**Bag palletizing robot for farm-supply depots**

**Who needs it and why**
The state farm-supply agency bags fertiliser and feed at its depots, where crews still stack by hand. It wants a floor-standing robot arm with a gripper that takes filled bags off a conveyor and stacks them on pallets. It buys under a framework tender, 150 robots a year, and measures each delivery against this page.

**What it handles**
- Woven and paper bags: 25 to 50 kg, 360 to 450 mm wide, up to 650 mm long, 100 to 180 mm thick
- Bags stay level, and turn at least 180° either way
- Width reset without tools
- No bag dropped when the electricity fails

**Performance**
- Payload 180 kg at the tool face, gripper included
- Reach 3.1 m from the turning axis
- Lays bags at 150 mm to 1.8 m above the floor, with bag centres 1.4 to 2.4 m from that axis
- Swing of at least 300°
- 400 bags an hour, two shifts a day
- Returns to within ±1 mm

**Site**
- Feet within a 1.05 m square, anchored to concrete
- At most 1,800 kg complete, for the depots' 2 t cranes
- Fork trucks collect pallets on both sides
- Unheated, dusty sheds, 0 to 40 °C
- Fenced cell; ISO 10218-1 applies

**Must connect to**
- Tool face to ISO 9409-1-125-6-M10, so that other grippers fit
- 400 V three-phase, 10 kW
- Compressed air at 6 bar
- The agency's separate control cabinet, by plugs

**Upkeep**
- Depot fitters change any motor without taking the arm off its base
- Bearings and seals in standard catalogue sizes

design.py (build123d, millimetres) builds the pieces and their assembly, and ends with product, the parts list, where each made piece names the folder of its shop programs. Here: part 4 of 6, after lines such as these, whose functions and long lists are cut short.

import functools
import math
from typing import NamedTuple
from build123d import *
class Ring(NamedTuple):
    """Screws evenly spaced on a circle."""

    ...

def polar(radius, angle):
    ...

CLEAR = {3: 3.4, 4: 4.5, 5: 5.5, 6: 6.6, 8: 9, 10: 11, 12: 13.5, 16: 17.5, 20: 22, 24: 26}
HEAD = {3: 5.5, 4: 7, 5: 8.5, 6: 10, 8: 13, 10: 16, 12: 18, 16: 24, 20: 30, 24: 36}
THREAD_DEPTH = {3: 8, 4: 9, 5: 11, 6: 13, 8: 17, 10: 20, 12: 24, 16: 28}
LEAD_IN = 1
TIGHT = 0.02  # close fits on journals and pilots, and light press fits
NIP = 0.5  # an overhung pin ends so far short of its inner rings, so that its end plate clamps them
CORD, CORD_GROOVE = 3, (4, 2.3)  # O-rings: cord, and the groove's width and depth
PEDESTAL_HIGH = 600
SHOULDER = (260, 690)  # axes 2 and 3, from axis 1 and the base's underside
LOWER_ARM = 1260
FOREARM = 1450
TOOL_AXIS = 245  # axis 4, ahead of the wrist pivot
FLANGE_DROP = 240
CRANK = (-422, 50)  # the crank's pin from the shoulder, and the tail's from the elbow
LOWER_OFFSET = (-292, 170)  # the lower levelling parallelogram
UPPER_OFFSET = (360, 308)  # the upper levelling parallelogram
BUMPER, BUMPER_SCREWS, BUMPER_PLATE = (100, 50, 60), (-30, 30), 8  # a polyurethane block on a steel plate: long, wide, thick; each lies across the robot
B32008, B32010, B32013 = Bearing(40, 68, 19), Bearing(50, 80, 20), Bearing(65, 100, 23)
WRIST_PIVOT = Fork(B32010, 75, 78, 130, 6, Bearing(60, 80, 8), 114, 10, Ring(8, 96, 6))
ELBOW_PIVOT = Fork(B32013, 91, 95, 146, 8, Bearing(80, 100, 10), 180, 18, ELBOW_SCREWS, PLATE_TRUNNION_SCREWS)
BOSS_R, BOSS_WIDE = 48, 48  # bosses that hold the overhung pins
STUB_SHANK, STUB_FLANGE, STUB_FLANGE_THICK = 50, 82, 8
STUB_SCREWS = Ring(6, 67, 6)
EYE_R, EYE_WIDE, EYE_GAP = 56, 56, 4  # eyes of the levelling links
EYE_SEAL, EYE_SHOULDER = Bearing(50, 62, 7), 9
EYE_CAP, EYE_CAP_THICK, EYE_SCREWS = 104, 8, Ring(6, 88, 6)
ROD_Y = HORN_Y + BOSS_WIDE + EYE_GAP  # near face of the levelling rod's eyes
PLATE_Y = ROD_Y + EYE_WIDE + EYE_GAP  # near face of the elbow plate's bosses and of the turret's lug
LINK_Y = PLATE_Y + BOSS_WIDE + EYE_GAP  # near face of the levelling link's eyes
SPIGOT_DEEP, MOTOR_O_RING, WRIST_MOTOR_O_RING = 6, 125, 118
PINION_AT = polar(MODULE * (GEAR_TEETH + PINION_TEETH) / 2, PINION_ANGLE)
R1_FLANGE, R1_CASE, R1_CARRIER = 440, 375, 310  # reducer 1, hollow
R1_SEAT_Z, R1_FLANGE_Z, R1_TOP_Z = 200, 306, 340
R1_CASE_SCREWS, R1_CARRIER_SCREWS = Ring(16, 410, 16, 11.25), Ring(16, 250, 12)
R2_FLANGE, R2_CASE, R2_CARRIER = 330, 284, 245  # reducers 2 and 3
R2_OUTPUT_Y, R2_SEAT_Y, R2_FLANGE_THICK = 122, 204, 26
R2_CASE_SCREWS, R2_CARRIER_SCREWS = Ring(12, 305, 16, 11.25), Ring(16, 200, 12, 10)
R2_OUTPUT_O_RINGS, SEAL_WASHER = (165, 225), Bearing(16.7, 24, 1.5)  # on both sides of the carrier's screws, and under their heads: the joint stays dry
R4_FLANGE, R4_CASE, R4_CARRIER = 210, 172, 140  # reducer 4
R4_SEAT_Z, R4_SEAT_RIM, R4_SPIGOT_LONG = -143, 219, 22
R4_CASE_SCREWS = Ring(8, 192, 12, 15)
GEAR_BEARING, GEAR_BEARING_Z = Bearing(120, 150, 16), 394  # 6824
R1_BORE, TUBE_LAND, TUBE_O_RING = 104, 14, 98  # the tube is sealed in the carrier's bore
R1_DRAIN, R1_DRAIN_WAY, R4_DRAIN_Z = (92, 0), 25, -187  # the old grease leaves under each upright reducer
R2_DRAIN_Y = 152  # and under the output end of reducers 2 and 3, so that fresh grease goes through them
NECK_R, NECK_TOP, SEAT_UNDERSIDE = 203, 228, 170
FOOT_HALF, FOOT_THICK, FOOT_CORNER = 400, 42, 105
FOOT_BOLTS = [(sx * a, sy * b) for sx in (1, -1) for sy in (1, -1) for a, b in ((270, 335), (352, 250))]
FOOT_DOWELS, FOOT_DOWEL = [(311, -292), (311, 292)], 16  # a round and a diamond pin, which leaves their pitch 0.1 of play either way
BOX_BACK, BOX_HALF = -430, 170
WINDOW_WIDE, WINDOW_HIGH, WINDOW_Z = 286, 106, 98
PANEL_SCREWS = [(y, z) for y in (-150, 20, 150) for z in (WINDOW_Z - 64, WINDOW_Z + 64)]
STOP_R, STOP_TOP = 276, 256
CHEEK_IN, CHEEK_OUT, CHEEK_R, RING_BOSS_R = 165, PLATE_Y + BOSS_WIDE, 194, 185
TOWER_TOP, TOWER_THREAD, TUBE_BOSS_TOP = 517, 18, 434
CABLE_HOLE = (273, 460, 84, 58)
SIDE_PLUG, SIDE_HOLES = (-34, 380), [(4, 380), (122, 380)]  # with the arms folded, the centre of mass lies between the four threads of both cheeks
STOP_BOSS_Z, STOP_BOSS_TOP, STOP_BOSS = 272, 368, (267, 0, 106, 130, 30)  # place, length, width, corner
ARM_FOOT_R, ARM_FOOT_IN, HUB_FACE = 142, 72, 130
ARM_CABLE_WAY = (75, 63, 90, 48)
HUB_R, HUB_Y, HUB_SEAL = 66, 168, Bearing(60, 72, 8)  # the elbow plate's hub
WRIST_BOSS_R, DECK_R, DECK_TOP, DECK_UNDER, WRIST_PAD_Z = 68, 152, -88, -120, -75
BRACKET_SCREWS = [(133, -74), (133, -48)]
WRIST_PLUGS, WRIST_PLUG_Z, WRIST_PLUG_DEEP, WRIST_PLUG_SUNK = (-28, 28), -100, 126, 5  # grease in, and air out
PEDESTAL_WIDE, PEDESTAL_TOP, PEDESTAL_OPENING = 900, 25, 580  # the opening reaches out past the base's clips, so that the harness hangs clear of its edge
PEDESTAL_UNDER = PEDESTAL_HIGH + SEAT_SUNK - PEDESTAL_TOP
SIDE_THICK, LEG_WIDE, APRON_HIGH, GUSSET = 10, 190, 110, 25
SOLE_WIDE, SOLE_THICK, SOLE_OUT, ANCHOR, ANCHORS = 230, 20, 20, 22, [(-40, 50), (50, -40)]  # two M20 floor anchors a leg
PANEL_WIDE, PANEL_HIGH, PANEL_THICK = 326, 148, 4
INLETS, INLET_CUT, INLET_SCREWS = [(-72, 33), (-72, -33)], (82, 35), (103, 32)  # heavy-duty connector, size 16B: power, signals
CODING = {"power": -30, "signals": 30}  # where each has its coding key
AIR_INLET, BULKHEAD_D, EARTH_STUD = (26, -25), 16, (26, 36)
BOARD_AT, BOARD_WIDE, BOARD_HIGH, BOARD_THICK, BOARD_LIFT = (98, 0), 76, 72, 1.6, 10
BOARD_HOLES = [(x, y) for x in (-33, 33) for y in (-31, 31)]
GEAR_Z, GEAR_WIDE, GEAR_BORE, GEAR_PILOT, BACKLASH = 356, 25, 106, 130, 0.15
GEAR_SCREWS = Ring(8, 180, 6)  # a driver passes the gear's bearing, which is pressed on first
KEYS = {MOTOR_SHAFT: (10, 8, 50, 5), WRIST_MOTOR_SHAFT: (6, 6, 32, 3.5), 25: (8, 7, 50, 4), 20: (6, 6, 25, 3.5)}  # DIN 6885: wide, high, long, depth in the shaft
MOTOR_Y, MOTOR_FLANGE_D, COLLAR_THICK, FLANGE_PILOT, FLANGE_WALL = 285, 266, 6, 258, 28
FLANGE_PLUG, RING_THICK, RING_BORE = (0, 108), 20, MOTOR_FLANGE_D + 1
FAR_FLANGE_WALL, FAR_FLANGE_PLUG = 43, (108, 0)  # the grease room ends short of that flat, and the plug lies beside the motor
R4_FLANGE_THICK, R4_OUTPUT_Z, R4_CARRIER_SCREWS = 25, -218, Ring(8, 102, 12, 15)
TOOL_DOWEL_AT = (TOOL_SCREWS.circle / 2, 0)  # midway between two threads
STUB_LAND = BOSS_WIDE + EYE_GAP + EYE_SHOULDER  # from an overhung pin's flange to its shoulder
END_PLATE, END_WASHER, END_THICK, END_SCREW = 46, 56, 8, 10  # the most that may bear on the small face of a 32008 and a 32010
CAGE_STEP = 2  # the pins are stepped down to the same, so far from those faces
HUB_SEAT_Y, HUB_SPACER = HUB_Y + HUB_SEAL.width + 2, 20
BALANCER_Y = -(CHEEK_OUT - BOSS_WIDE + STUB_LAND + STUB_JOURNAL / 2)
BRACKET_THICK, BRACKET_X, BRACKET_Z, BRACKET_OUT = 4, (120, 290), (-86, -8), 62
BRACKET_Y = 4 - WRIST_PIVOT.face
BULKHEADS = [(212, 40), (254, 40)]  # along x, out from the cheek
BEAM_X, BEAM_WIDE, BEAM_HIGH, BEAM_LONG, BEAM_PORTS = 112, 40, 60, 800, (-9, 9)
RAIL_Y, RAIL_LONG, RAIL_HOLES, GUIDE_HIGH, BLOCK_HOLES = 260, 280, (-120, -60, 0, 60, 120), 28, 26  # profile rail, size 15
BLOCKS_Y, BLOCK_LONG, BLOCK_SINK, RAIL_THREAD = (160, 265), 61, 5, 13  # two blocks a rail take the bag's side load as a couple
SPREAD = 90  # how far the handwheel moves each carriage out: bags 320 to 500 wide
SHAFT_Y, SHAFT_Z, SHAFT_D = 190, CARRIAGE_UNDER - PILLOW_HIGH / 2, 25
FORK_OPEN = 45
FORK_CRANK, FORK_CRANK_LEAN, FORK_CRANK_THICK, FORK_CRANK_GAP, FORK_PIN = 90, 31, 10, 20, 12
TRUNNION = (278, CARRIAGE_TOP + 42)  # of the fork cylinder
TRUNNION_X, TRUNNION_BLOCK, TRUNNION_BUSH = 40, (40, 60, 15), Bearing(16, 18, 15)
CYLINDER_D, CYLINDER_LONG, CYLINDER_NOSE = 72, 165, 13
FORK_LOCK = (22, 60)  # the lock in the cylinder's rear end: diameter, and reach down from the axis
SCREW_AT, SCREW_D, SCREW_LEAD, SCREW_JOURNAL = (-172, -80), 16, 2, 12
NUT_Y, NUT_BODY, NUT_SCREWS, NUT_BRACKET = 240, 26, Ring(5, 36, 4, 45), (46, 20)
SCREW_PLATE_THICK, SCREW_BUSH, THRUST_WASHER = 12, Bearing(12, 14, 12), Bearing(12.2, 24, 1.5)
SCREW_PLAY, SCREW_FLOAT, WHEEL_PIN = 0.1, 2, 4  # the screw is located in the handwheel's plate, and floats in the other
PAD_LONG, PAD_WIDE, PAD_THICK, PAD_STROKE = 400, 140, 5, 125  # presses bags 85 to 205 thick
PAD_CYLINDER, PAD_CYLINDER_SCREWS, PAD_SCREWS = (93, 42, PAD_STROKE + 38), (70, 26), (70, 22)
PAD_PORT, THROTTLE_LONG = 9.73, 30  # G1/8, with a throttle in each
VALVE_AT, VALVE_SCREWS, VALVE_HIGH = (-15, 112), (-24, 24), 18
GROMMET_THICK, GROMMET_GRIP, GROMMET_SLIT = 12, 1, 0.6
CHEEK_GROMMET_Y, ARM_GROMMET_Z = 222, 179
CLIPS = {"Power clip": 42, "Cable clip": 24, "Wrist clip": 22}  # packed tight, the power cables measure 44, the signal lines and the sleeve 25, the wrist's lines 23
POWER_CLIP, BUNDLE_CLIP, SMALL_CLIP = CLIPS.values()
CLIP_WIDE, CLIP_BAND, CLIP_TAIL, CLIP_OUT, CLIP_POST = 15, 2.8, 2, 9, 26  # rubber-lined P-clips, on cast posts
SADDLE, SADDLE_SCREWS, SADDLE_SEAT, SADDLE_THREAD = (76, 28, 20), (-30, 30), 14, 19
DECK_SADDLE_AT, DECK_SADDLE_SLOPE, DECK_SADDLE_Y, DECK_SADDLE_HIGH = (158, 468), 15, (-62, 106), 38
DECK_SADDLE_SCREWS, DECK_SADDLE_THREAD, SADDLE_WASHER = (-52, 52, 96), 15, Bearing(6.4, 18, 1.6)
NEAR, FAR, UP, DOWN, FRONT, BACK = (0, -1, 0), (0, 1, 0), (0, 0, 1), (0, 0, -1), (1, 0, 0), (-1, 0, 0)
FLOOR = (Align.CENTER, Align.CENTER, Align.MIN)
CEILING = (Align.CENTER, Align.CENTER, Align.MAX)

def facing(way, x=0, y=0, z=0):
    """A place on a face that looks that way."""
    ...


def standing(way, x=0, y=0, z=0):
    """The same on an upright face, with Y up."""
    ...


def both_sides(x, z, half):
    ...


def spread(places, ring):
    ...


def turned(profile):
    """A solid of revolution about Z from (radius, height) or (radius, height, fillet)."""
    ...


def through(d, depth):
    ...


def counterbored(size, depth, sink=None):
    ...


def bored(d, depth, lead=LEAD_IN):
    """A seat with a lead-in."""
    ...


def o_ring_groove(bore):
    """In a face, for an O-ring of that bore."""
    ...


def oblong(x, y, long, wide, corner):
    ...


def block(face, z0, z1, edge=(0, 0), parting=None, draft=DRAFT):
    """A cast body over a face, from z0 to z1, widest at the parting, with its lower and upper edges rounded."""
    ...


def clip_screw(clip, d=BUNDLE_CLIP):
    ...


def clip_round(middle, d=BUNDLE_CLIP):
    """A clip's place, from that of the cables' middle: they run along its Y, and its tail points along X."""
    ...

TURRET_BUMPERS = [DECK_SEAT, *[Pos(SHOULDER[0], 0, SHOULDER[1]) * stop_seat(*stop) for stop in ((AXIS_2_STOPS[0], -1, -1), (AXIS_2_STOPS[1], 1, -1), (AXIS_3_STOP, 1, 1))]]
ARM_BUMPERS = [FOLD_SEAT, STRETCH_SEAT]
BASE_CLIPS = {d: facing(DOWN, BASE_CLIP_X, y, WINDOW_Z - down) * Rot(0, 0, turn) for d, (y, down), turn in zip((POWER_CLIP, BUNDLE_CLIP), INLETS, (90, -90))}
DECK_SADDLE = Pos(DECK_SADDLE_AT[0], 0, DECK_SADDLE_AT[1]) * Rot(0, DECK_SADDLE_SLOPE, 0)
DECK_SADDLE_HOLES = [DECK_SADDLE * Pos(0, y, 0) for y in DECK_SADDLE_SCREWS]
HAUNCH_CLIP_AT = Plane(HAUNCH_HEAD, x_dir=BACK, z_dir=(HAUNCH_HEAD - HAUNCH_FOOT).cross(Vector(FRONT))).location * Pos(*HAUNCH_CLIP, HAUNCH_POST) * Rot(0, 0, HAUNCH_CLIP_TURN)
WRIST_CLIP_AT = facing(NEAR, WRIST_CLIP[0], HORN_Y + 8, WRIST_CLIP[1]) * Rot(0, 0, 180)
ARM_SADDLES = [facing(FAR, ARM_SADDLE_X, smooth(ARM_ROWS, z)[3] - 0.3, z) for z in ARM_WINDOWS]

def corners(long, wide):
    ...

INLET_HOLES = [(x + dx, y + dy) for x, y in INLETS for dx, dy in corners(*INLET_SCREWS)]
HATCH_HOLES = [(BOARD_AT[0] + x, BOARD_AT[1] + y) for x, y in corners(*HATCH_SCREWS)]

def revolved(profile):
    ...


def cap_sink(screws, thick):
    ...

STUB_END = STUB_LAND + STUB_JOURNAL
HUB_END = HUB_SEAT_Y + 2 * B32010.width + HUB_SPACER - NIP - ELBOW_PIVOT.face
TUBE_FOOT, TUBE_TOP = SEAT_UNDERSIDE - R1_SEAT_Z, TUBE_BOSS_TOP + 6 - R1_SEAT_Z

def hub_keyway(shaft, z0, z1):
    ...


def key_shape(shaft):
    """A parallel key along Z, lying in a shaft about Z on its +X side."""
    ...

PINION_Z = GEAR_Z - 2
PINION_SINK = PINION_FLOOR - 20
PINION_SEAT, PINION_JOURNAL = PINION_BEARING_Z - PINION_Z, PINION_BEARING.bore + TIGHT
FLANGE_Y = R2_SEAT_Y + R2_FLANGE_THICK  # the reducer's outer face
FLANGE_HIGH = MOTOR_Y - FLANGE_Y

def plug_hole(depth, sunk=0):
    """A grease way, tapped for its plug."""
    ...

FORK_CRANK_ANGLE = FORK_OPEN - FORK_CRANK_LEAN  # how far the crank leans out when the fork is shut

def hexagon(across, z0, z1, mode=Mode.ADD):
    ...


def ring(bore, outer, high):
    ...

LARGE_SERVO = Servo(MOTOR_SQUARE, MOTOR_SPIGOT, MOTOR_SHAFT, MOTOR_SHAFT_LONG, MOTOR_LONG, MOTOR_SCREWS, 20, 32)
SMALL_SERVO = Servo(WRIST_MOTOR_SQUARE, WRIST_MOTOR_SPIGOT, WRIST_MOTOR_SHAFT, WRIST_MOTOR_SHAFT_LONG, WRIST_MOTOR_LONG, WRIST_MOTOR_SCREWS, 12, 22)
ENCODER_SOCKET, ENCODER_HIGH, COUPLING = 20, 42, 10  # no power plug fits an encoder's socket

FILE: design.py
def servo_case(motor):
    side, screws = motor.square, motor.screws
    with BuildPart() as case:
        with BuildSketch() as flange:
            Rectangle(side, side)
            chamfer(flange.vertices(), 0.08 * side)
        extrude(amount=motor.flange)
        Cylinder(motor.spigot / 2 - TIGHT, SPIGOT_DEEP - 1, align=CEILING)
        with BuildSketch(Plane.XY.offset(motor.flange)) as stator:
            Rectangle(side - 4, side - 4)
            chamfer(stator.vertices(), 0.17 * side)
            with Locations(*screws.points()):
                Circle(HEAD[screws.size] / 2 + 3, mode=Mode.SUBTRACT)
            with PolarLocations(side / 2 - 2, 4):
                with GridLocations(0, 0.17 * side, 1, 4):
                    Rectangle(4, 4, mode=Mode.SUBTRACT)
        extrude(amount=motor.long - motor.flange - 66)
        with Locations((0, 0, motor.long)):
            Cylinder(side / 2 - 1.5, 66, align=CEILING)  # the brake's housing
            Cylinder(0.22 * side, ENCODER_HIGH, align=FLOOR)
            with Locations((0, -0.17 * side, 0)):
                Box(34, 0.34 * side, ENCODER_HIGH - 4, align=FLOOR)
            with PolarLocations(0.4 * side, 3, 90):
                through(11, 3)
                Cylinder(4, 3, align=CEILING)
        power, encoder = motor.sockets()
        with Locations(power):
            Cylinder(motor.power / 2, 16, align=CEILING)
            with Locations((0, 0, -13)):
                Box(motor.power + 8, motor.power + 8, 22, align=CEILING)
        with Locations(encoder):
            Cylinder(ENCODER_SOCKET / 2, 22, align=CEILING)
        if motor is LARGE_SERVO:  # its lifting eye
            with Locations(facing(FRONT, 38, -side / 2 - 12, 112)):
                Torus(14, 4)
        with Locations(*spread([Pos(0, 0, motor.flange)], screws)):
            through(CLEAR[screws.size], motor.flange)
        for radius, z0, z1 in motor.rotor():
            with Locations((0, 0, z1 + 0.04)):
                through(2 * radius + 0.08, z1 - z0 + 0.08)
        through(motor.shaft + 1, SPIGOT_DEEP)
    return case.part


def key_z(motor):
    return KEYS[motor.shaft][2] / 2 + 6 - motor.shaft_long


def servo_rotor(motor):
    with BuildPart() as rotor:
        Cylinder(motor.shaft / 2, motor.shaft_long, align=CEILING)
        for radius, z0, z1 in motor.rotor():
            with Locations((0, 0, z0)):
                Cylinder(radius, z1 - z0, align=FLOOR)
        add(key_shape(motor.shaft).moved(Pos(0, 0, key_z(motor))), mode=Mode.SUBTRACT)
        if motor is LARGE_SERVO:
            with Locations(facing(DOWN, z=-motor.shaft_long)):
                through(10, 24)
    return rotor.part


def elbow_plug(thread):
    """A right-angle plug; its coupling ring goes over the socket, and its cable leaves along +X."""
    r = thread / 2 + 3
    with BuildPart() as plug:
        with Locations((0, 0, -COUPLING)):
            Cylinder(r + 1, COUPLING + 6, align=FLOOR)
        Cylinder(r - 2, 2 * r + 2, align=FLOOR)
        with Locations(facing(FRONT, z=r + 6)):
            add(turned([(0, 0), (r - 5, 0), (r - 5, r + 10), (r - 3, r + 10), (r - 3, r + 22), (r - 5, r + 26), (0, r + 26)]))
        through(thread, COUPLING)
    return plug.part


def plug_exit(place, thread):
    """Where the cable leaves a plug, and which way."""
    r = thread / 2 + 3
    start, on = (place * Pos(r + 26, 0, r + 6)).position, (place * Pos(r + 27, 0, r + 6)).position
    return start, on - start


def main_bearings(radius, z0, z1, play):
    return [(radius + play, z0), (radius + play, z0 + 14 + play), (radius - 10 + play, z0 + 24 + play), (radius - 10 + play, z1 - 24 - play), (radius + play, z1 - 14 - play), (radius + play, z1)]


R1_O_RING, R2_O_RING, R4_O_RING, R4_CORD = 380, 262, 175, 2


def reducer_case(flange, body, carrier, z, screws, seal, pilot=0, cord=CORD):
    """z: its lower end, its flange from and to, and its upper end. seal: the bore of the O-ring in its flange."""
    (low, under, over, top), (wide, deep) = z, [size * cord / CORD for size in CORD_GROOVE]
    inside = main_bearings(carrier / 2, low, top - 6 * bool(pilot), 0.04)[::-1]
    mouth = [(pilot / 2, top), (pilot / 2, top - 6)] if pilot else []
    upper = [(body / 2 - TIGHT, over), (body / 2 - TIGHT, top - LEAD_IN), (body / 2 - LEAD_IN, top)] if top > over else []
    with BuildPart() as case:
        add(turned([(body / 2 - LEAD_IN, low), (body / 2 - TIGHT, low + LEAD_IN), (body / 2 - TIGHT, under), (flange / 2, under), (flange / 2, over), *upper, *mouth, *inside]))
        with Locations(*spread([Pos(0, 0, over)], screws)):
            through(CLEAR[screws.size], over - under)
        add(ring(seal + cord - wide, seal + cord + wide, deep).moved(Pos(0, 0, over - deep)), mode=Mode.SUBTRACT)
    return case.part


def carrier_profile(carrier, low, rib, top, hollow):
    r = carrier / 2 - TIGHT
    return [(r - LEAD_IN, low), (r, low + LEAD_IN), *main_bearings(r, *rib, 0)[1:-1], (r, top), *hollow]


R1_FOOT, R1_FLANGE_THICK, R1_SLEEVE = NECK_TOP + 4, 30, 148
R1_DRAIN_AT = facing(DOWN, *R1_DRAIN, R1_SEAT_Z)


def make_reducer_1_case():
    return reducer_case(R1_FLANGE, R1_CASE, R1_CARRIER, (R1_FOOT, R1_FLANGE_Z - R1_FLANGE_THICK, R1_FLANGE_Z, R1_TOP_Z), R1_CASE_SCREWS, R1_O_RING)


def make_reducer_1_carrier():
    r, bore, top = R1_SLEEVE / 2 + 0.04, R1_BORE / 2, R1_TOP_Z - 2
    with BuildPart() as carrier:
        add(turned(carrier_profile(R1_CARRIER, R1_SEAT_Z, (R1_FOOT, R1_TOP_Z), top, [(r, top), (r, 310.04), (r + 8, 310.04), (r + 8, 289.96), (bore, 289.96), (bore, R1_SEAT_Z + LEAD_IN), (bore + LEAD_IN, R1_SEAT_Z)])))
        with Locations(*spread([facing(DOWN, z=R1_SEAT_Z)], R1_CARRIER_SCREWS)):
            through(16, THREAD_DEPTH[16] + 2)
        with Locations(R1_DRAIN_AT):
            plug_hole(top - R1_SEAT_Z)
    return carrier.part


def make_reducer_1_input():
    r, bore, pilot, flange = R1_SLEEVE / 2, GEAR_BORE / 2, GEAR_PILOT / 2 - TIGHT, GEAR_SCREWS.circle / 2 + GEAR_SCREWS.size
    with BuildPart() as sun:
        add(turned([(bore, 290), (r + 8, 290), (r + 8, 310), (r, 310), (r, R1_TOP_Z), (flange, R1_TOP_Z), (flange, GEAR_Z), (pilot, GEAR_Z), (pilot, GEAR_Z + 3), (bore, GEAR_Z + 3)]))
        with Locations(*spread([Pos(0, 0, GEAR_Z)], GEAR_SCREWS)):
            through(8, 16)
    return sun.part


# Reducers 2 and 3 are drawn along Z from the robot's middle plane.
R2_FOOT, R2_TOP, R2_BOLT_SEAT = HUB_FACE + 10, FLANGE_Y - 8, FLANGE_Y - 12
R2_DRAIN_AT = facing(NEAR, 0, -R2_CASE / 2, R2_DRAIN_Y)


def make_reducer_2_case():
    with BuildPart() as case:
        add(reducer_case(R2_FLANGE, R2_CASE, R2_CARRIER, (R2_FOOT, R2_SEAT_Y, FLANGE_Y, FLANGE_Y), R2_CASE_SCREWS, R2_O_RING, FLANGE_PILOT))
        with Locations(R2_DRAIN_AT):
            plug_hole(34, 1)
    return case.part


def input_profile(motor, face, play=0.0):
    """A reducer's input gear, whose sleeve takes the shaft of a motor with its flange at that height."""
    r, end = motor.shaft / 2 + 8 + play, face - motor.shaft_long
    return [(0, end - 36 - play), (r - 8, end - 36 - play), (r - 8, end - 12 - play), (r + 5, end - 12 - play), (r + 5, end - 4 + play), (r, end - 4 + play), (r, face - 12), (0, face - 12)]


def input_gear(motor, face):
    with BuildPart() as gear:
        add(turned(input_profile(motor, face)))
        with Locations((0, 0, face - 12)):
            bored(motor.shaft + TIGHT, motor.shaft_long - 10, 0.5)
        hub_keyway(motor.shaft, face - motor.shaft_long + 2, face)
    return gear.part


def make_reducer_2_carrier():
    with BuildPart() as carrier:
        add(turned(carrier_profile(R2_CARRIER, R2_OUTPUT_Y, (R2_FOOT, FLANGE_Y - 6), R2_TOP, [(0, R2_TOP), (0, R2_OUTPUT_Y)])))
        add(turned(input_profile(LARGE_SERVO, MOTOR_Y, 0.04)), mode=Mode.SUBTRACT)
        with Locations(*spread([Pos(0, 0, R2_TOP)], R2_CARRIER_SCREWS)):
            counterbored(16, R2_TOP - R2_OUTPUT_Y, R2_TOP - R2_BOLT_SEAT + SEAL_WASHER.width)
        with Locations(facing(DOWN, z=R2_OUTPUT_Y)):
            for bore in R2_OUTPUT_O_RINGS:
                o_ring_groove(bore)
    return carrier.part


R4_FOOT, R4_TOP = R4_OUTPUT_Z + 12, R4_SEAT_Z + R4_SPIGOT_LONG
R4_DRAIN_AT = facing(FAR, 0, R4_CASE / 2, R4_DRAIN_Z)


def make_reducer_4_case():
    with BuildPart() as case:
        add(reducer_case(R4_FLANGE, R4_CASE, R4_CARRIER, (R4_FOOT, R4_SEAT_Z - R4_FLANGE_THICK, R4_SEAT_Z, R4_TOP), R4_CASE_SCREWS, R4_O_RING, cord=R4_CORD))
        with Locations(R4_DRAIN_AT):
            plug_hole(30, 1)
    return case.part


def make_reducer_4_carrier():
    with BuildPart() as carrier:
        add(turned(carrier_profile(R4_CARRIER, R4_OUTPUT_Z, (R4_FOOT, R4_TOP), R4_TOP - 2, [(0, R4_TOP - 2), (0, R4_OUTPUT_Z)])))
        add(turned(input_profile(SMALL_SERVO, WRIST_PAD_Z, 0.04)), mode=Mode.SUBTRACT)
        with Locations(*[facing(DOWN, x, y, R4_OUTPUT_Z) for x, y in R4_CARRIER_SCREWS.points()]):
            through(R4_CARRIER_SCREWS.size, 20)
    return carrier.part


INLET_HIGH, INLET_FLANGE, HOOD_HIGH = 28, 5, 58


def inlet(kind):
    """A bulkhead housing, size 16B, with its insert, its coding key, and a locking lever at each end, drawn open."""
    with BuildPart() as housing:
        with BuildSketch():
            RectangleRounded(115, 43, 4)
            with Locations(*corners(*INLET_SCREWS)):
                Circle(CLEAR[4] / 2, mode=Mode.SUBTRACT)
        extrude(amount=INLET_FLANGE)
        extrude(oblong(0, 0, 93, 41, 5), amount=INLET_HIGH)
        extrude(oblong(0, 0, 76, 30, 3), amount=-12)
        extrude(Plane.XY.offset(INLET_HIGH) * oblong(0, 0, 80, 30, 3), amount=-14, mode=Mode.SUBTRACT)
        extrude(Plane.XY.offset(INLET_HIGH - 8) * oblong(0, 0, 81.2, 26, 3), amount=-6, mode=Mode.SUBTRACT)  # the catch
        with Locations((CODING[kind], 13, INLET_HIGH)):
            Box(4, 4, 14, align=CEILING)
        with Locations(*[(x, y, 18) for x, y in corners(70, 46)]):
            Cylinder(5, 7, rotation=(90, 0, 0))
        for end in (-1, 1):
            with Locations(*[facing(NEAR, end * 50, y, 26) * Rot(0, 0, end * 28) for y in (-27, 27)]):
                Box(44, 13, 3)
            with Locations((end * 66, 0, 34)):
                Cylinder(5, 57, rotation=(90, 0, 0))
    return housing.part


def hood(kind):
    with BuildPart() as plug:
        add(block(oblong(0, 0, 93, 43, 8), 0, HOOD_HIGH, (0, 5), 0))
        extrude(oblong(0, 0, 79.8, 29.8, 3), amount=-13.8)
        extrude(Plane.XY.offset(-8.1) * oblong(0, 0, 81, 25, 3), amount=-4)
        with Locations((CODING[kind], 13, 0)):
            Box(4.6, 4.6, 14, align=CEILING, mode=Mode.SUBTRACT)
        hexagon(32, HOOD_HIGH, HOOD_HIGH + 8)
        with Locations((0, 0, HOOD_HIGH)):
            Cylinder(14, 22, align=FLOOR)
    return plug.part


def p_clip(d):
    """DIN 3016; its tail lies on z = 0, and the cables run along Y."""
    with BuildPart() as clip:
        with BuildSketch(Plane.XZ):
            Rectangle(d / 2 + CLIP_OUT + 7, CLIP_TAIL, align=(Align.MIN, Align.MIN))
            with Locations((0, d / 2 + CLIP_BAND)):
                Circle(d / 2 + CLIP_BAND - 0.2)
                Circle(d / 2, mode=Mode.SUBTRACT)
        extrude(amount=CLIP_WIDE / 2, both=True)
        with Locations(clip_screw(Pos(0, 0, CLIP_TAIL), d)):
            through(CLEAR[6], CLIP_TAIL)
    return clip.part


def make_bumper():
    with BuildPart() as bumper:
        extrude(oblong(0, 0, *BUMPER[:2], 4), amount=BUMPER[2])
        fillet(bumper.edges().group_by(Axis.Z)[-1], 3)
        with Locations(*[(x, 0, BUMPER[2]) for x in BUMPER_SCREWS]):
            counterbored(8, BUMPER[2], BUMPER[2] - BUMPER_PLATE)
    return bumper.part


def make_bulkhead():
    """A bulkhead union or socket, M16 x 1; its hexagon bears on z = 0."""
    with BuildPart() as part:
        add(turned([(0, -30), (6.5, -30), (6.5, -20), (BULKHEAD_D / 2, -20), (BULKHEAD_D / 2, 20), (6.5, 20), (6.5, 26), (0, 26)]))
        hexagon(19, 0, 7)
    return part.part


EARTH_NUT, EARTH_RING, EARTH_LUG_LONG = 5.2, 1, 26.5


def make_earth_lug():
    """A crimped ring terminal, M6; its wire leaves along +X."""
    with BuildPart() as lug:
        with BuildSketch():
            Circle(6)
            Rectangle(14, 4.8, align=(Align.MIN, Align.CENTER))
            Circle(3.2, mode=Mode.SUBTRACT)
        extrude(amount=EARTH_RING)
        with Locations(facing(FRONT, EARTH_LUG_LONG, 0, 2.8)):
            Cylinder(3.35, 13.5, align=CEILING)
    return lug.part


def make_standoff():
    with BuildPart() as part:
        hexagon(5.5, 0, BOARD_LIFT)
        Cylinder(1.5, PANEL_THICK, align=CEILING)
        with Locations((0, 0, BOARD_LIFT)):
            through(3, 7)
    return part.part

def make_rail():
    """Profile rail, size 15: its foot on z = 0, along Y."""
    with BuildPart() as rail:
        Box(15, RAIL_LONG, 15, align=FLOOR)
        with Locations((-7.5, 0, 8), (7.5, 0, 8)):
            Box(4, RAIL_LONG, 4, mode=Mode.SUBTRACT)
        with Locations(*[(0, y, 15) for y in RAIL_HOLES]):
            counterbored(4, 15, 5.5)
    return rail.part


def make_guide_block():
    with BuildPart() as part:
        with Locations((0, 0, GUIDE_HIGH)):
            Box(34, BLOCK_LONG, GUIDE_HIGH - 4.5, align=CEILING)
        Box(15.08, BLOCK_LONG, 15.04, align=FLOOR, mode=Mode.SUBTRACT)
        with Locations((-7.54, 0, 8), (7.54, 0, 8)):
            Box(4, BLOCK_LONG, 3.92)
        with Locations(*[(x, y, GUIDE_HIGH) for x, y in corners(BLOCK_HOLES, BLOCK_HOLES)]):
            through(4, 6)
    return part.part


NUT_FLANGE, NUT_LONG, WHEEL_Y = 8, 22, BEAM_LONG / 2 + SCREW_PLATE_THICK + THRUST_WASHER.width + SCREW_PLAY
WHEEL_PIN_Z = 8  # drilled through hub and screw together, with a feeler gauge behind the hub


def make_lead_screw():
    """Along Z: a plain middle that stops the nuts, a thread and a collar on each side, and journals."""
    inner, outer, end, journal = NUT_Y - NUT_FLANGE, NUT_Y + NUT_LONG + SPREAD, BEAM_LONG / 2 - 1, SCREW_JOURNAL / 2 - TIGHT
    half = [(10, inner), (SCREW_D / 2, inner), (SCREW_D / 2, outer), (12, outer), (12, outer + 12), (SCREW_D / 2, outer + 12)]
    near, far = BEAM_LONG / 2 + SCREW_PLATE_THICK, WHEEL_Y + 26
    with BuildPart() as screw:
        add(turned([(0, -near), (journal, -near), (journal, SCREW_FLOAT - end), (SCREW_D / 2, SCREW_FLOAT - end), *[(r, -z) for r, z in half[::-1]], *half, (SCREW_D / 2, end), (journal, end), (journal, far), (0, far)]))
        with Locations(facing(BACK, -SCREW_D, 0, WHEEL_Y + WHEEL_PIN_Z)):
            through(WHEEL_PIN, 2 * SCREW_D)
    return screw.part


def make_lead_nut():
    with BuildPart() as part:
        add(turned([(SCREW_D / 2 + 0.04, -NUT_FLANGE), (23, -NUT_FLANGE), (23, 0), (NUT_BODY / 2, 0), (NUT_BODY / 2, NUT_LONG), (SCREW_D / 2 + 0.04, NUT_LONG)]))
        with Locations(*NUT_SCREWS.points()):
            through(CLEAR[NUT_SCREWS.size], NUT_FLANGE)
    return part.part


def make_screw_bush():
    bore, outer = SCREW_BUSH.bore / 2, SCREW_BUSH.outer / 2
    return revolved([(bore, -1), (10, -1), (10, 0), (outer, 0), (outer, SCREW_BUSH.width), (bore, SCREW_BUSH.width)])


def make_handwheel():
    with BuildPart() as wheel:
        Cylinder(15, 26, align=FLOOR)
        with Locations((0, 0, 22)):
            Torus(45, 6)
            with PolarLocations(28, 3, 90):
                Box(34, 10, 6)
        Cylinder(SCREW_JOURNAL / 2, 26, align=FLOOR, mode=Mode.SUBTRACT)
        with Locations(facing(BACK, -15, 0, WHEEL_PIN_Z)):
            through(WHEEL_PIN, 30)
    return wheel.part


# The fork cylinder is drawn about its trunnions (along X), its rod toward -Y, its ports up.
CYLINDER_BACK = CYLINDER_LONG - CYLINDER_NOSE
CYLINDER_PORTS = (14, CYLINDER_BACK - 12)
PORT = 13.16  # G1/4


def crank_pin(swing):
    """The crank's pin (y, z) with the fork open by that angle."""
    y, z = polar(FORK_CRANK, 90 - FORK_CRANK_ANGLE + swing)
    return SHAFT_Y + y, SHAFT_Z + z


ROD_OUT, ROD_IN = (math.dist(crank_pin(swing), TRUNNION) for swing in (FORK_OPEN, 0))
FORK_STROKE = ROD_OUT - ROD_IN
PISTON_Y = 20  # the piston's front face, with the rod out


def make_fork_cylinder():
    r, back = CYLINDER_D / 2, CYLINDER_BACK
    travel = PISTON_Y + 24 + FORK_STROKE
    with BuildPart() as cylinder:
        with Locations(facing(FAR)):
            add(turned([(10.04, -CYLINDER_NOSE), (r, -CYLINDER_NOSE), (r, 28), (r - 2, 28), (r - 2, back - 26), (r, back - 26), (r, back - 1), (r - 1, back), (18, back), (18, back - 1.5), (0, back - 1.5),
                        (0, travel), (31.54, travel), (31.54, PISTON_Y), (10.04, PISTON_Y)]))
        with Locations(facing(DOWN, 0, back - 13)):  # its spring locks the piston there when the fork is shut; air for opening frees it
            Cylinder(FORK_LOCK[0] / 2, FORK_LOCK[1], align=FLOOR)
        with Locations(facing(FRONT, r - 6), facing(BACK, 6 - r)):
            Cylinder(12, TRUNNION_X - r + 5.9, align=FLOOR)
            Cylinder(TRUNNION_BUSH.bore / 2 - TIGHT, TRUNNION_X - r + 6 + TRUNNION_BUSH.width, align=FLOOR)
        with Locations(*[facing(FAR, x, back, z) for x, z in corners(40, 40)]):
            through(8, 5)
        with Locations(*[(0, y, r) for y in CYLINDER_PORTS]):
            through(PORT, 3.5)
        with Locations(*[facing(BACK, -r, y, 0) for y in (22, back - 12)]):  # needles of the end cushions
            through(6, 2)
        with Locations((r - 1, 48, 0), (r - 1, back - 44, 0)):  # reed switches
            Box(8, 24, 9)
    return cylinder.part


def make_fork_rod():
    with BuildPart() as rod:
        with Locations(facing(FAR)):
            add(turned([(0, 10 - ROD_OUT), (7, 10 - ROD_OUT), (7, 22 - ROD_OUT), (10, 22 - ROD_OUT), (10, PISTON_Y), (31.5, PISTON_Y), (31.5, PISTON_Y + 24), (0, PISTON_Y + 24)]))
        with Locations(facing(FRONT, y=-ROD_OUT)):
            Cylinder(15, FORK_CRANK_GAP - 0.2)
            Cylinder(FORK_PIN / 2 + TIGHT, FORK_CRANK_GAP, mode=Mode.SUBTRACT)
    return rod.part


def make_shoulder_screw():
    """ISO 7379, 12 x 40, M10."""
    long = FORK_CRANK_GAP + 2 * FORK_CRANK_THICK
    with BuildPart() as screw:
        add(turned([(0, -long - 16), (5, -long - 16), (5, -long), (FORK_PIN / 2 - TIGHT / 2, -long), (FORK_PIN / 2 - TIGHT / 2, 0), (9, 0), (9, 9), (0, 9)]))
        hexagon(6, 4, 9, Mode.SUBTRACT)
    return screw.part


def make_exhaust_valve():
    """Screws into a port under z = 0; its hose fitting looks to -X, its silencer to +X."""
    with BuildPart() as valve:
        Cylinder(PORT / 2, 3.5, align=CEILING)
        hexagon(17, 0, 8)
        with Locations((0, 0, 22)):
            Box(48, 28, 30)
        with Locations(facing(BACK, -24, 0, 22)):
            Cylinder(8, 14, align=FLOOR)
        with Locations(facing(FRONT, 24, 0, 22)):
            through(PORT, 8)
    return valve.part


def make_silencer():
    """Its needle throttles the exhaust, and so sets the fork's speed."""
    with BuildPart() as silencer:
        add(turned([(0, -7), (PORT / 2, -7), (PORT / 2, 5), (6, 20), (2.5, 20), (2.5, 28), (0, 28)]))
        hexagon(15, 0, 5)
        hexagon(8, 20, 23)
    return silencer.part


def island_ports(valve):
    """The ends of a valve's two outlets and of its sensor socket."""
    return [facing(FAR, x, 25, VALVE_HIGH * (valve + 0.5)) for x in (-10, 10, 55)]


ISLAND_INLETS = [facing(BACK, -45, 0, z) for z in (14, 40)]  # air, signals


def make_valve_island():
    with BuildPart() as island:
        for valve in range(3):
            with Locations((0, 0, valve * VALVE_HIGH)):
                Box(66, 30, VALVE_HIGH, align=FLOOR)
                with Locations((54, 0, 1)):
                    Box(42, 28, VALVE_HIGH - 2, align=FLOOR)
            with Locations(*island_ports(valve)):
                Cylinder(6.5, 12, align=CEILING)
        with Locations(*ISLAND_INLETS):
            Cylinder(8, 13, align=CEILING)
        with Locations(*[(x, 0, 3 * VALVE_HIGH) for x in VALVE_SCREWS]):
            through(CLEAR[4], 3 * VALVE_HIGH)
    return island.part


PAD_RODS, PAD_FOOT = ((-32, 16), (0, 12), (32, 16)), 12
PAD_PORTS = [facing(FAR, x, PAD_CYLINDER[1] / 2, z) for x, z in ((-25, -22), (-5, 22 - PAD_CYLINDER[2]), (38, -40))]  # air down, air up, switches
PAD_PORT_DEEP, PAD_SOCKET = 7, 12


def make_pad_cylinder():
    """A guided cylinder that hangs from z = 0."""
    high = PAD_CYLINDER[2]
    with BuildPart() as body:
        Box(*PAD_CYLINDER, align=CEILING)
        with Locations(*corners(*PAD_CYLINDER_SCREWS)):
            through(6, 12)
        for x, d in PAD_RODS:
            with Locations(facing(DOWN, x, 0, -high)):
                through(d + 0.08, high - 14)
        with Locations((0, 0, -14)):
            through(25.08, 10 + PAD_STROKE)
        with Locations(*PAD_PORTS[:2]):
            through(PAD_PORT, PAD_PORT_DEEP)
        with Locations(PAD_PORTS[2]):
            Cylinder(6, PAD_SOCKET, align=FLOOR)
    return body.part


def make_throttle():
    """Screws into a port under z = 0. Air goes in freely and leaves past its needle, which looks to -X and has a lock nut."""
    with BuildPart() as throttle:
        add(turned([(0, 1 - PAD_PORT_DEEP), (PAD_PORT / 2, 1 - PAD_PORT_DEEP), (PAD_PORT / 2, 0), (6.5, 0), (6.5, THROTTLE_LONG - 8), (5.5, THROTTLE_LONG - 8), (5.5, THROTTLE_LONG), (0, THROTTLE_LONG)]))
        hexagon(14, 0, 5)
        with Locations(facing(BACK, z=14)):
            add(turned([(0, 0), (4, 0), (4, 12), (2, 12), (2, 16), (4.5, 16), (4.5, 21), (0, 21)]))
    return throttle.part


def make_pad_slide():
    high = PAD_CYLINDER[2]
    with BuildPart() as slide:
        with Locations((0, 0, -high - 2)):
            Box(PAD_CYLINDER[0] - 2, PAD_CYLINDER[1] - 4, PAD_FOOT, align=CEILING)
        for x, d in PAD_RODS:
            with Locations((x, 0, -high - 2)):
                Cylinder(d / 2, high - 13, align=FLOOR)
        with Locations((0, 0, -14)):
            Cylinder(12.5, 10, align=CEILING)
        with Locations(*[facing(DOWN, x, y, -high - 2 - PAD_FOOT) for x, y in corners(*PAD_SCREWS)]):
            through(6, PAD_FOOT)
    return slide.part


def make_beam_cap():
    with BuildPart() as cap:
        extrude(oblong(0, 0, BEAM_WIDE, BEAM_HIGH, 2), amount=4)
        with Locations(*corners(23, 38)):
            add(block(oblong(0, 0, 11.04, 14.04, 1.2), -8, 0, draft=0))
    return cap.part


# ======================================================================== Where each copy sits, in the order of assembly
BASE = Pos(0, 0, PEDESTAL_HIGH)
AXIS_2 = BASE * Pos(SHOULDER[0], 0, SHOULDER[1])
ELBOW = AXIS_2 * Pos(0, 0, LOWER_ARM)
WRIST = ELBOW * Pos(FOREARM, 0, 0)
AXIS_4 = WRIST * Pos(TOOL_AXIS, 0, 0)
TOOL = AXIS_4 * Pos(0, 0, -FLANGE_DROP)
CRANK_AT, TAIL_AT = (centre * Pos(CRANK[0], 0, CRANK[1]) for centre in (AXIS_2, ELBOW))
LUG_AT, PLATE_REAR_AT = (centre * Pos(LOWER_OFFSET[0], 0, LOWER_OFFSET[1]) for centre in (AXIS_2, ELBOW))
PLATE_FRONT_AT, HORN_AT = (centre * Pos(UPPER_OFFSET[0], 0, UPPER_OFFSET[1]) for centre in (ELBOW, WRIST))
BALANCER = AXIS_2 * Pos(0, BALANCER_Y, 0)
PANEL = BASE * facing(BACK, BOX_BACK, 0, WINDOW_Z)
HATCH_AT = PANEL * Pos(*BOARD_AT, PANEL_THICK)
BRACKET = WRIST * facing(NEAR, BRACKET_X[0], BRACKET_Y, BRACKET_Z[1]) * Rot(0, 0, 180)
OVER = Rot(180, 0, 0)
EARTH_LUG = PANEL * Pos(*EARTH_STUD, -EARTH_NUT) * OVER * Rot(0, 0, 90)
MOTORS = {1: BASE * Pos(*PINION_AT, TOWER_TOP), 2: AXIS_2 * standing(NEAR, y=-MOTOR_Y), 3: AXIS_2 * standing(FAR, y=MOTOR_Y), 4: AXIS_4 * Pos(0, 0, WRIST_PAD_Z) * Rot(0, 0, 90)}
PLUG_AIM = {1: (-128, -160), 2: (-80, -30), 3: (-100, -150), 4: (-90, -45)}  # which way each motor's power and encoder cables leave
JAWS = {"near": TOOL * Rot(0, 0, 180), "far": TOOL}

PLACES, BODIES, JOINS, SCREWS = {}, {"frame": []}, [], {}


def fit(name, body, *places):
    """Books copies of a piece on a body, and gives their names."""
    first = len(PLACES.setdefault(name, [])) + 1
    PLACES[name] += places
    names = [f"{name}-{first + k}" for k in range(len(places))]
    BODIES.setdefault(body, []).extend(names)
    return names


def way_of(place):
    return [round(v, 6) for v in (place * Pos(0, 0, 1)).position - place.position]


def put(names, way, travel):
    return {"put": names, "from": way_of(way) if isinstance(way, Location) else list(way), "travel": travel}


def group(name, steps, way, travel):
    return [{"group": name, "steps": steps}, put(["@" + name], way, travel)]


def joined(how, first, *others):
    JOINS.extend([first[0], name, how] for names in others for name in names)
    return first


def screws(size, long, body, face, points, kind="ISO4762"):
    """Screws that bear on a face, at those points of it."""
    name = f"{dict(ISO4762='Screw', ISO10642='Countersunk screw', ISO4026='Set screw')[kind]} M{size}x{long}"
    SCREWS[name] = f"{kind} M{size}x{long}"
    points = points.points() if isinstance(points, Ring) else points
    return put(fit(name, body, *[face * Pos(*point) for point in points]), face, long + size + 5)


def cap_steps(name, body, place, ring_of_screws, thick, travel=30):
    sunk = thick - cap_sink(ring_of_screws, thick)
    long = {6: 14, 8: 16, 10: 25}[ring_of_screws.size]
    return [put(fit(name, body, place), place, travel), screws(ring_of_screws.size, long, body, place * Pos(0, 0, sunk), ring_of_screws)]


def laid(name, body, place, travel=20):
    """A shim, an O-ring or a plug that comes straight onto its place."""
    return put(fit(name, body, place), place, travel)


def o_ring_step(name, body, face, travel=20, cord=CORD):
    """The O-ring lies in a groove in that face."""
    return laid(name, body, face * Pos(0, 0, -CORD_GROOVE[1] * cord / CORD / 2), travel)


def bumper_steps(body, seats):
    return [step for seat in seats for step in (laid("Bumper", body, seat, 10), screws(8, 20, body, seat * Pos(0, 0, BUMPER_PLATE), [(x, 0) for x in BUMPER_SCREWS]))]


def clip_steps(body, place, d=BUNDLE_CLIP):
    return [laid(next(name for name in CLIPS if CLIPS[name] == d), body, place, 10), screws(6, 12, body, clip_screw(place, d) * Pos(0, 0, CLIP_TAIL), [(0, 0)])]


def saddle_steps(body, seat, lift, window):
    """A saddle comes in through the window on that side, and is set down on its pad."""
    saddle = fit("Cable saddle", body, seat * Pos(0, 0, -SADDLE_SEAT) * Rot(-90, 0, 0) * Pos(0, 0, -SADDLE[2] / 2))
    return [{"put": saddle, "path": [[-lift * v for v in way_of(seat)], [150 * v for v in window]]}, screws(6, 30, body, seat, [(x, 0) for x in SADDLE_SCREWS], "ISO10642")]


def bearing_rings(number, place, housing, shaft, tight=True):
    """housing, shaft: (copy, body). The outer ring slides into its H7 seat and is shut in there; the inner one is pressed on, if it is tight."""
    outer, inner = fit(f"Bearing {number} outer", housing[1], place), fit(f"Bearing {number} inner", shaft[1], place)
    return outer + (joined("press", inner, shaft[0]) if tight else inner)


def fork_steps(name, pivot, number, at, middle, fork, caps):
    """middle, fork: (copy, body)."""
    pin = joined("press", fit(f"{name} pin", middle[1], at * facing(NEAR)), middle[0])
    steps, back = [put(pin, NEAR, 2 * pivot.face + 10)], pivot.face - pivot.spigot
    for way, cap, ring_of_screws in zip((NEAR, FAR), caps, pivot.cap_screws):
        out = at * facing(way)
        seal = fit(f"{name} seal", fork[1], out * Pos(0, 0, back - pivot.bearing.width - pivot.seal.width - 0.5))
        if way == FAR:
            steps.append(put(fit(f"{name} spacer", middle[1], out * Pos(0, 0, pivot.middle)), way, 70))
        steps += [put(joined("press", seal, fork[0]), way, 60),
                  put(bearing_rings(number, out * Pos(0, 0, back) * OVER, fork, (pin, middle[1])), way, 45), laid(f"{name} shim", fork[1], out * Pos(0, 0, back)),
                  *cap_steps(cap, fork[1], out * Pos(0, 0, pivot.face), ring_of_screws, pivot.cap_thick)]
    return steps


def end_steps(name, body, end):
    return [put(fit(name, body, end), end, 25), screws(END_SCREW, 25, body, end * Pos(0, 0, END_THICK), [(0, 0)], "ISO10642")]


def eye_steps(flange, pin, eye):
    """The bearings of a levelling link's eye on the flanged pin there. pin, eye: (copy, body)."""
    along = flange * OVER
    return [put(joined("press", fit("Eye seal", eye[1], along * Pos(0, 0, STUB_LAND - EYE_SEAL.width - CAGE_STEP)), eye[0]), along, 65),
            put(bearing_rings(32008, along * Pos(0, 0, STUB_LAND), eye, pin), along, 55), put(bearing_rings(32008, along * Pos(0, 0, STUB_END) * OVER, eye, pin), along, 35),
            *end_steps("End plate", pin[1], along * Pos(0, 0, STUB_END)), laid("Link shim", eye[1], along * Pos(0, 0, STUB_END)),
            *cap_steps("Eye cap", eye[1], along * Pos(0, 0, BOSS_WIDE + EYE_GAP + EYE_WIDE), EYE_SCREWS, EYE_CAP_THICK)]


def flanged_pin(flange, body):
    steps = cap_steps("Flanged pin", body, flange, STUB_SCREWS, STUB_FLANGE_THICK, STUB_END + 5)
    return (steps[0]["put"], body), steps


def servo(axis):
    return SMALL_SERVO if axis == 4 else LARGE_SERVO


def plug_places(axis):
    return [MOTORS[axis] * socket * Rot(0, 0, aim) for socket, aim in zip(servo(axis).sockets(), PLUG_AIM[axis])]


def motor_steps(axis, body, turn=0):
    """A servo with its key (and, on axis 1, its pinion and bearing) goes in as one; then its screws and plugs."""
    motor, place, rotor, name = servo(axis), MOTORS[axis], f"motor {axis}", "Wrist servo" if axis == 4 else "Servo"
    shaft = place * Rot(0, 0, turn)
    steps = [put(fit(name + " case", body, place) + fit(name + " rotor", rotor, shaft), place, 10), put(fit(name + " key", rotor, shaft * Pos(0, 0, key_z(motor))), shaft * facing(FRONT), 15)]
    if axis == 1:
        pinion = shaft * Pos(0, 0, PINION_Z - TOWER_TOP)
        gear = fit("Pinion", rotor, pinion)
        steps += [*group("pinion", [put(gear, UP, 10), put(bearing_rings(6210, pinion * Pos(0, 0, PINION_SEAT), (["Turret-1"], body), (gear, rotor)), UP, 100)], DOWN, 90), screws(10, 40, rotor, pinion * facing(DOWN, z=PINION_SINK), [(0, 0)]) | {"travel": 120}]
    power, encoder = plug_places(axis)
    return [o_ring_step(name + " O-ring", body, place), *group(rotor, steps, place, 180), screws(motor.screws.size, 25 if axis == 4 else 35, body, place * Pos(0, 0, motor.flange), motor.screws),
            put(fit("Small plug" if axis == 4 else "Power plug", body, power), power, 20), put(fit("Encoder plug", body, encoder), encoder, 20)]


def pedestal_steps():
    top = fit("Pedestal top", "frame", Pos(0, 0, PEDESTAL_UNDER))
    quarters, corner = [Rot(0, 0, 90 * k) for k in range(4)], PEDESTAL_WIDE / 2 + SOLE_OUT - SOLE_WIDE / 2
    soles = fit("Pedestal sole", "frame", *[q * Pos(-corner, -corner, 0) for q in quarters])
    sides = fit("Pedestal side", "frame", *[q * facing(NEAR, 0, SIDE_THICK - PEDESTAL_WIDE / 2, SOLE_THICK) for q in quarters])
    for k, side in enumerate(sides):  # MAG fillet welds, inside
        joined("weld", [side], top, [sides[k - 1], soles[k], soles[(k + 1) % 4]])
    dowels = [fit(name, "frame", BASE * Pos(x, y, 0))[0] for name, (x, y) in zip(("Round foot pin", "Diamond foot pin"), FOOT_DOWELS)]
    joined("press", top, dowels)
    return [put(soles, UP, 30), *[put([side], UP, 600) for side in sides], put(top, UP, 50), put(dowels, UP, 30)]


def panel_steps():
    face, inner = PANEL * Pos(0, 0, PANEL_THICK), HATCH_AT * OVER
    air = face * Pos(*AIR_INLET, 0)
    inlets = [fit(name, "frame", face * Pos(x, y, 0))[0] for name, (x, y) in zip(("Inlet", "Signal inlet"), INLETS)]
    steps = [put(fit("Connector plate", "frame", PANEL), BACK, 10), put(inlets, BACK, 20), screws(4, 10, "frame", face * Pos(0, 0, INLET_FLANGE), INLET_HOLES),
             put(fit("Air bulkhead", "frame", air), BACK, 40), put(fit("Bulkhead nut", "frame", air * Pos(0, 0, -PANEL_THICK) * OVER), FRONT, 35),
             screws(6, 20, "frame", face, [EARTH_STUD]), laid("Earth nut", "frame", EARTH_LUG * Pos(0, 0, -EARTH_NUT)), laid("Earth lug", "frame", EARTH_LUG),
             laid("Earth lock nut", "frame", EARTH_LUG * Pos(0, 0, EARTH_RING))]
    hatch = [put(fit("Battery hatch", "frame", HATCH_AT), BACK, 10), put(fit("Standoff", "frame", *[inner * Pos(x, y, 0) for x, y in BOARD_HOLES]), FRONT, 10),
             put(fit("Battery board", "frame", inner * Pos(0, 0, BOARD_LIFT)), FRONT, 10), screws(3, 6, "frame", inner * Pos(0, 0, BOARD_LIFT + BOARD_THICK), BOARD_HOLES)]
    hoods = [fit(name, "frame", face * Pos(x, y, INLET_HIGH))[0] for name, (x, y) in zip(("Hood", "Signal hood"), INLETS)]
    for plug, socket in zip(hoods, inlets):
        joined("snap", [plug], [socket])
    return [*group("connector plate", steps, BACK, 60), screws(6, 10, "frame", face, [(y, WINDOW_Z - z) for y, z in PANEL_SCREWS]),
            *group("battery hatch", hatch, BACK, 40), screws(4, 8, "frame", face * Pos(0, 0, PANEL_THICK), HATCH_HOLES), put(hoods, BACK, 30)]


def axis_1_steps():
    turret = fit("Turret", "turret", BASE)
    unit = fit("Reducer 1 case", "turret", BASE) + fit("Reducer 1 carrier", "frame", BASE) + fit("Reducer 1 input", "centre gear", BASE)
    gear, stop = fit("Centre gear", "centre gear", BASE * Pos(0, 0, GEAR_Z)), BASE * facing(DOWN, STOP_R, 0, STOP_BOSS_Z)
    # The gear lies flat on the press while its bearing goes on; the outer ring later slides into the turret with the reducer.
    pressed = [put(gear, UP, 10), put(bearing_rings(6824, BASE * Pos(0, 0, GEAR_BEARING_Z), (turret, "turret"), (gear, "centre gear")), UP, 30)]
    geared = [put(unit, UP, 10), *group("centre gear", pressed, UP, 20), screws(8, 40, "centre gear", BASE * Pos(0, 0, GEAR_Z + GEAR_WIDE), GEAR_SCREWS),
              o_ring_step("Reducer 1 O-ring", "turret", BASE * Pos(0, 0, R1_FLANGE_Z), 130), laid("Grease plug", "frame", BASE * R1_DRAIN_AT)]
    pin = joined("press", fit("Stop pin", "turret", stop), turret)
    head = [put(turret, UP, 10), *group("reducer 1", geared, DOWN, 150),
            screws(16, 55, "turret", BASE * facing(DOWN, z=R1_FLANGE_Z - R1_FLANGE_THICK), R1_CASE_SCREWS),
            put(pin, DOWN, 90), put(fit("Deck saddle", "turret", BASE * DECK_SADDLE * standing(FRONT, -SADDLE[2] / 2)), BASE * DECK_SADDLE, 20),
            put(fit("Saddle washer", "turret", *[BASE * hole * Pos(0, 0, DECK_SADDLE_HIGH) for hole in DECK_SADDLE_HOLES]), BASE * DECK_SADDLE, 20),
            screws(6, 50, "turret", BASE * DECK_SADDLE * Pos(0, 0, DECK_SADDLE_HIGH + SADDLE_WASHER.width), [(0, y) for y in DECK_SADDLE_SCREWS]), *bumper_steps("turret", [BASE * seat for seat in TURRET_BUMPERS]),
            *[laid("Grease plug", "turret", BASE * face) for face in both_sides(*SIDE_PLUG, CHEEK_OUT - 3)]]
    for way, y in ((NEAR, -CHEEK_GROMMET_Y), (FAR, CHEEK_GROMMET_Y + GROMMET_THICK)):
        head.append(put(joined("press", fit("Cheek grommet", "turret", BASE * facing(NEAR, CABLE_HOLE[0], y, CABLE_HOLE[1])), turret), way, 35))
    seat = BASE * Pos(0, 0, R1_SEAT_Z)
    tube = fit("Cable tube", "frame", seat)
    stretched = joined("press", fit("Tube O-ring", "frame", seat * Pos(0, 0, TUBE_LAND / 2)), tube)  # it is stretched into its groove
    liners = [put(joined("snap", fit("Tube liner", "frame", seat * facing(way, z=z)), tube), way, 35) for way, z in ((DOWN, TUBE_FOOT), (UP, TUBE_TOP))]
    clips = [step for d, middle in BASE_CLIPS.items() for step in clip_steps("frame", BASE * clip_round(middle, d), d)]
    foot = [put(fit("Base", "frame", BASE), UP, 10), *clips, put(tube, UP, 80), put(stretched, UP, 250), *group("turret", head, UP, 260),
            screws(16, 55, "frame", BASE * facing(DOWN, z=SEAT_UNDERSIDE), R1_CARRIER_SCREWS),
            put(joined("press", fit("Tube seal", "turret", BASE * Pos(0, 0, TUBE_BOSS_TOP) * OVER), turret), UP, 30), *liners]
    bolts = [{"put": fit("Base bolt", "frame", BASE * Pos(x, y, FOOT_THICK - 1)), "path": [[0, 0, 140], [x, y, 0]]} for x, y in FOOT_BOLTS]
    return [*group("base", foot, UP, 50), *bolts]


def shoulder_steps():
    arm, crank = fit("Lower arm", "lower arm", AXIS_2), fit("Crank", "crank", AXIS_2)
    support = bearing_rings(6020, AXIS_2 * facing(NEAR, y=-ARM_FOOT_IN), (arm, "lower arm"), (crank, "crank"), False)
    grip = joined("press", fit("Arm grommet", "lower arm", AXIS_2 * Pos(*ARM_CABLE_WAY[:2], ARM_GROMMET_Z)), arm)
    joined("press", support[:1], arm)
    saddles = [step for seat in ARM_SADDLES for step in saddle_steps("lower arm", AXIS_2 * seat, 92, FRONT)]
    steps = group("lower arm", [put(arm, UP, 10), put(grip, DOWN, 25), *saddles, *clip_steps("lower arm", AXIS_2 * HAUNCH_CLIP_AT), *bumper_steps("lower arm", [AXIS_2 * seat for seat in ARM_BUMPERS]),
                                put(support, FAR, 40), put(crank, FAR, 250)], (0.6, 0, 0.8), 650)
    for axis, way, body, flange, plug in ((2, NEAR, "lower arm", "Motor flange", FLANGE_PLUG), (3, FAR, "crank", "Far motor flange", FAR_FLANGE_PLUG)):
        out, case = AXIS_2 * facing(way), AXIS_2 * standing(way)
        face, seats = case * Pos(0, 0, FLANGE_Y), spread([out * Pos(0, 0, R2_BOLT_SEAT - SEAL_WASHER.width)], R2_CARRIER_SCREWS)
        unit = fit("Reducer 2 case", "turret", case) + fit("Reducer 2 carrier", body, out) + fit("Reducer 2 input", f"motor {axis}", MOTORS[axis] * Pos(0, 0, -MOTOR_Y))
        sealed = [put(unit, way, 10), laid("Grease plug", "turret", case * R2_DRAIN_AT * Pos(0, 0, -1)),
                  *[o_ring_step(f"{name} output O-ring", body, out * facing(DOWN, z=R2_OUTPUT_Y)) for name in ("Inner", "Outer")]]
        steps += [*group(f"reducer {axis}", sealed, way, 140), put(fit("Seal washer", body, *seats), way, 30), screws(16, 120, body, out * Pos(0, 0, R2_BOLT_SEAT), R2_CARRIER_SCREWS),
                  o_ring_step("Reducer 2 O-ring", "turret", face, 50), put(fit(flange, "turret", face), way, 60), put(fit("Reducer ring", "turret", face * Pos(0, 0, COLLAR_THICK)), way, 70),
                  screws(12, 60, "turret", face * Pos(0, 0, COLLAR_THICK + RING_THICK - 12.5), R2_CASE_SCREWS), laid("Grease plug", "turret", face * Pos(*plug, FLANGE_HIGH)),
                  *motor_steps(axis, "turret")]
    return steps

def wrist_steps(horn):
    unit = fit("Reducer 4 case", "wrist", AXIS_4) + fit("Reducer 4 carrier", "tool", AXIS_4) + fit("Reducer 4 input", "motor 4", MOTORS[4] * Pos(0, 0, -WRIST_PAD_Z))
    sealed = [put(unit, UP, 10), o_ring_step("Reducer 4 O-ring", "wrist", AXIS_4 * Pos(0, 0, R4_SEAT_Z), 70, R4_CORD), laid("Grease plug", "wrist", AXIS_4 * R4_DRAIN_AT * Pos(0, 0, -1))]
    steps = [put(fit("Wrist housing", "wrist", WRIST), UP, 10), *group("reducer 4", sealed, DOWN, 80), screws(8, 40, "wrist", AXIS_4 * facing(DOWN, z=R4_SEAT_Z - R4_FLANGE_THICK), R4_CASE_SCREWS),
             *[laid("Grease plug", "wrist", AXIS_4 * facing(FRONT, DECK_R - WRIST_PLUG_SUNK, y, WRIST_PLUG_Z)) for y in WRIST_PLUGS],
             put(fit("Tool flange", "tool", TOOL), DOWN, 20), screws(8, 30, "tool", TOOL * facing(DOWN, z=8.5), R4_CARRIER_SCREWS),
             put(joined("press", fit("Dowel", "tool", TOOL * Pos(*TOOL_DOWEL_AT, -10)), ["Tool flange-1"]), DOWN, 30), *horn, *clip_steps("wrist", WRIST * WRIST_CLIP_AT, SMALL_CLIP), *motor_steps(4, "wrist"),
             put(fit("Hose bracket", "wrist", BRACKET), NEAR, 20), screws(6, 14, "wrist", BRACKET * Pos(0, 0, BRACKET_THICK), [(BRACKET_X[0] - x, BRACKET_Z[1] - z) for x, z in BRACKET_SCREWS])]
    for name, (x, out) in zip(("Air bulkhead", "Signal bulkhead"), BULKHEADS):
        shelf = WRIST * Pos(x, BRACKET_Y - out, BRACKET_Z[1])
        steps += [put(fit(name, "wrist", shelf), UP, 40), put(fit("Bulkhead nut", "wrist", shelf * Pos(0, 0, -BRACKET_THICK) * OVER), DOWN, 35)]
    return group("wrist", steps, FRONT, 250)


def levelling_steps(lug_pin, horn_pin):
    rod = fit("Levelling rod", "levelling rod", PLATE_FRONT_AT * Pos(0, ROD_Y + EYE_WIDE / 2, 0))
    plate, link = fit("Elbow plate", "elbow plate", ELBOW), fit("Levelling link", "levelling link", LUG_AT * Pos(0, LINK_Y + EYE_WIDE / 2, 0) * Rot(0, -90, 0))
    front, rear, out = PLATE_FRONT_AT * facing(FAR, y=CHEEK_OUT), PLATE_REAR_AT * facing(NEAR, y=PLATE_Y), ELBOW * facing(FAR)
    (front_pin, front_steps), (rear_pin, rear_steps) = flanged_pin(front, "elbow plate"), flanged_pin(rear, "elbow plate")
    hub, trunnion, end = (plate, "elbow plate"), (["Plate trunnion-1"], "lower arm"), out * Pos(0, 0, ELBOW_PIVOT.face + HUB_END + NIP)
    return [put(rod, FAR, 70), *eye_steps(HORN_FLANGE, horn_pin, (rod, "levelling rod")), *group("elbow plate", [put(plate, UP, 10), *front_steps, *rear_steps], FAR, 90),
            put(joined("press", fit("Hub seal", "elbow plate", out * Pos(0, 0, HUB_Y)), plate), FAR, 85), put(bearing_rings(32010, out * Pos(0, 0, HUB_SEAT_Y), hub, trunnion), FAR, 75),
            put(fit("Hub spacer", "lower arm", out * Pos(0, 0, HUB_SEAT_Y + B32010.width)), FAR, 55), put(bearing_rings(32010, end * OVER, hub, trunnion), FAR, 35),
            *end_steps("End washer", "lower arm", end), laid("Wrist shim", "elbow plate", end), *cap_steps("Wrist cap", "elbow plate", out * Pos(0, 0, CHEEK_OUT), WRIST_PIVOT.screws, WRIST_PIVOT.cap_thick),
            *eye_steps(front, front_pin, (rod, "levelling rod")), put(link, FAR, 70), *eye_steps(LUG_FLANGE, lug_pin, (link, "levelling link")), *eye_steps(rear, rear_pin, (link, "levelling link"))]
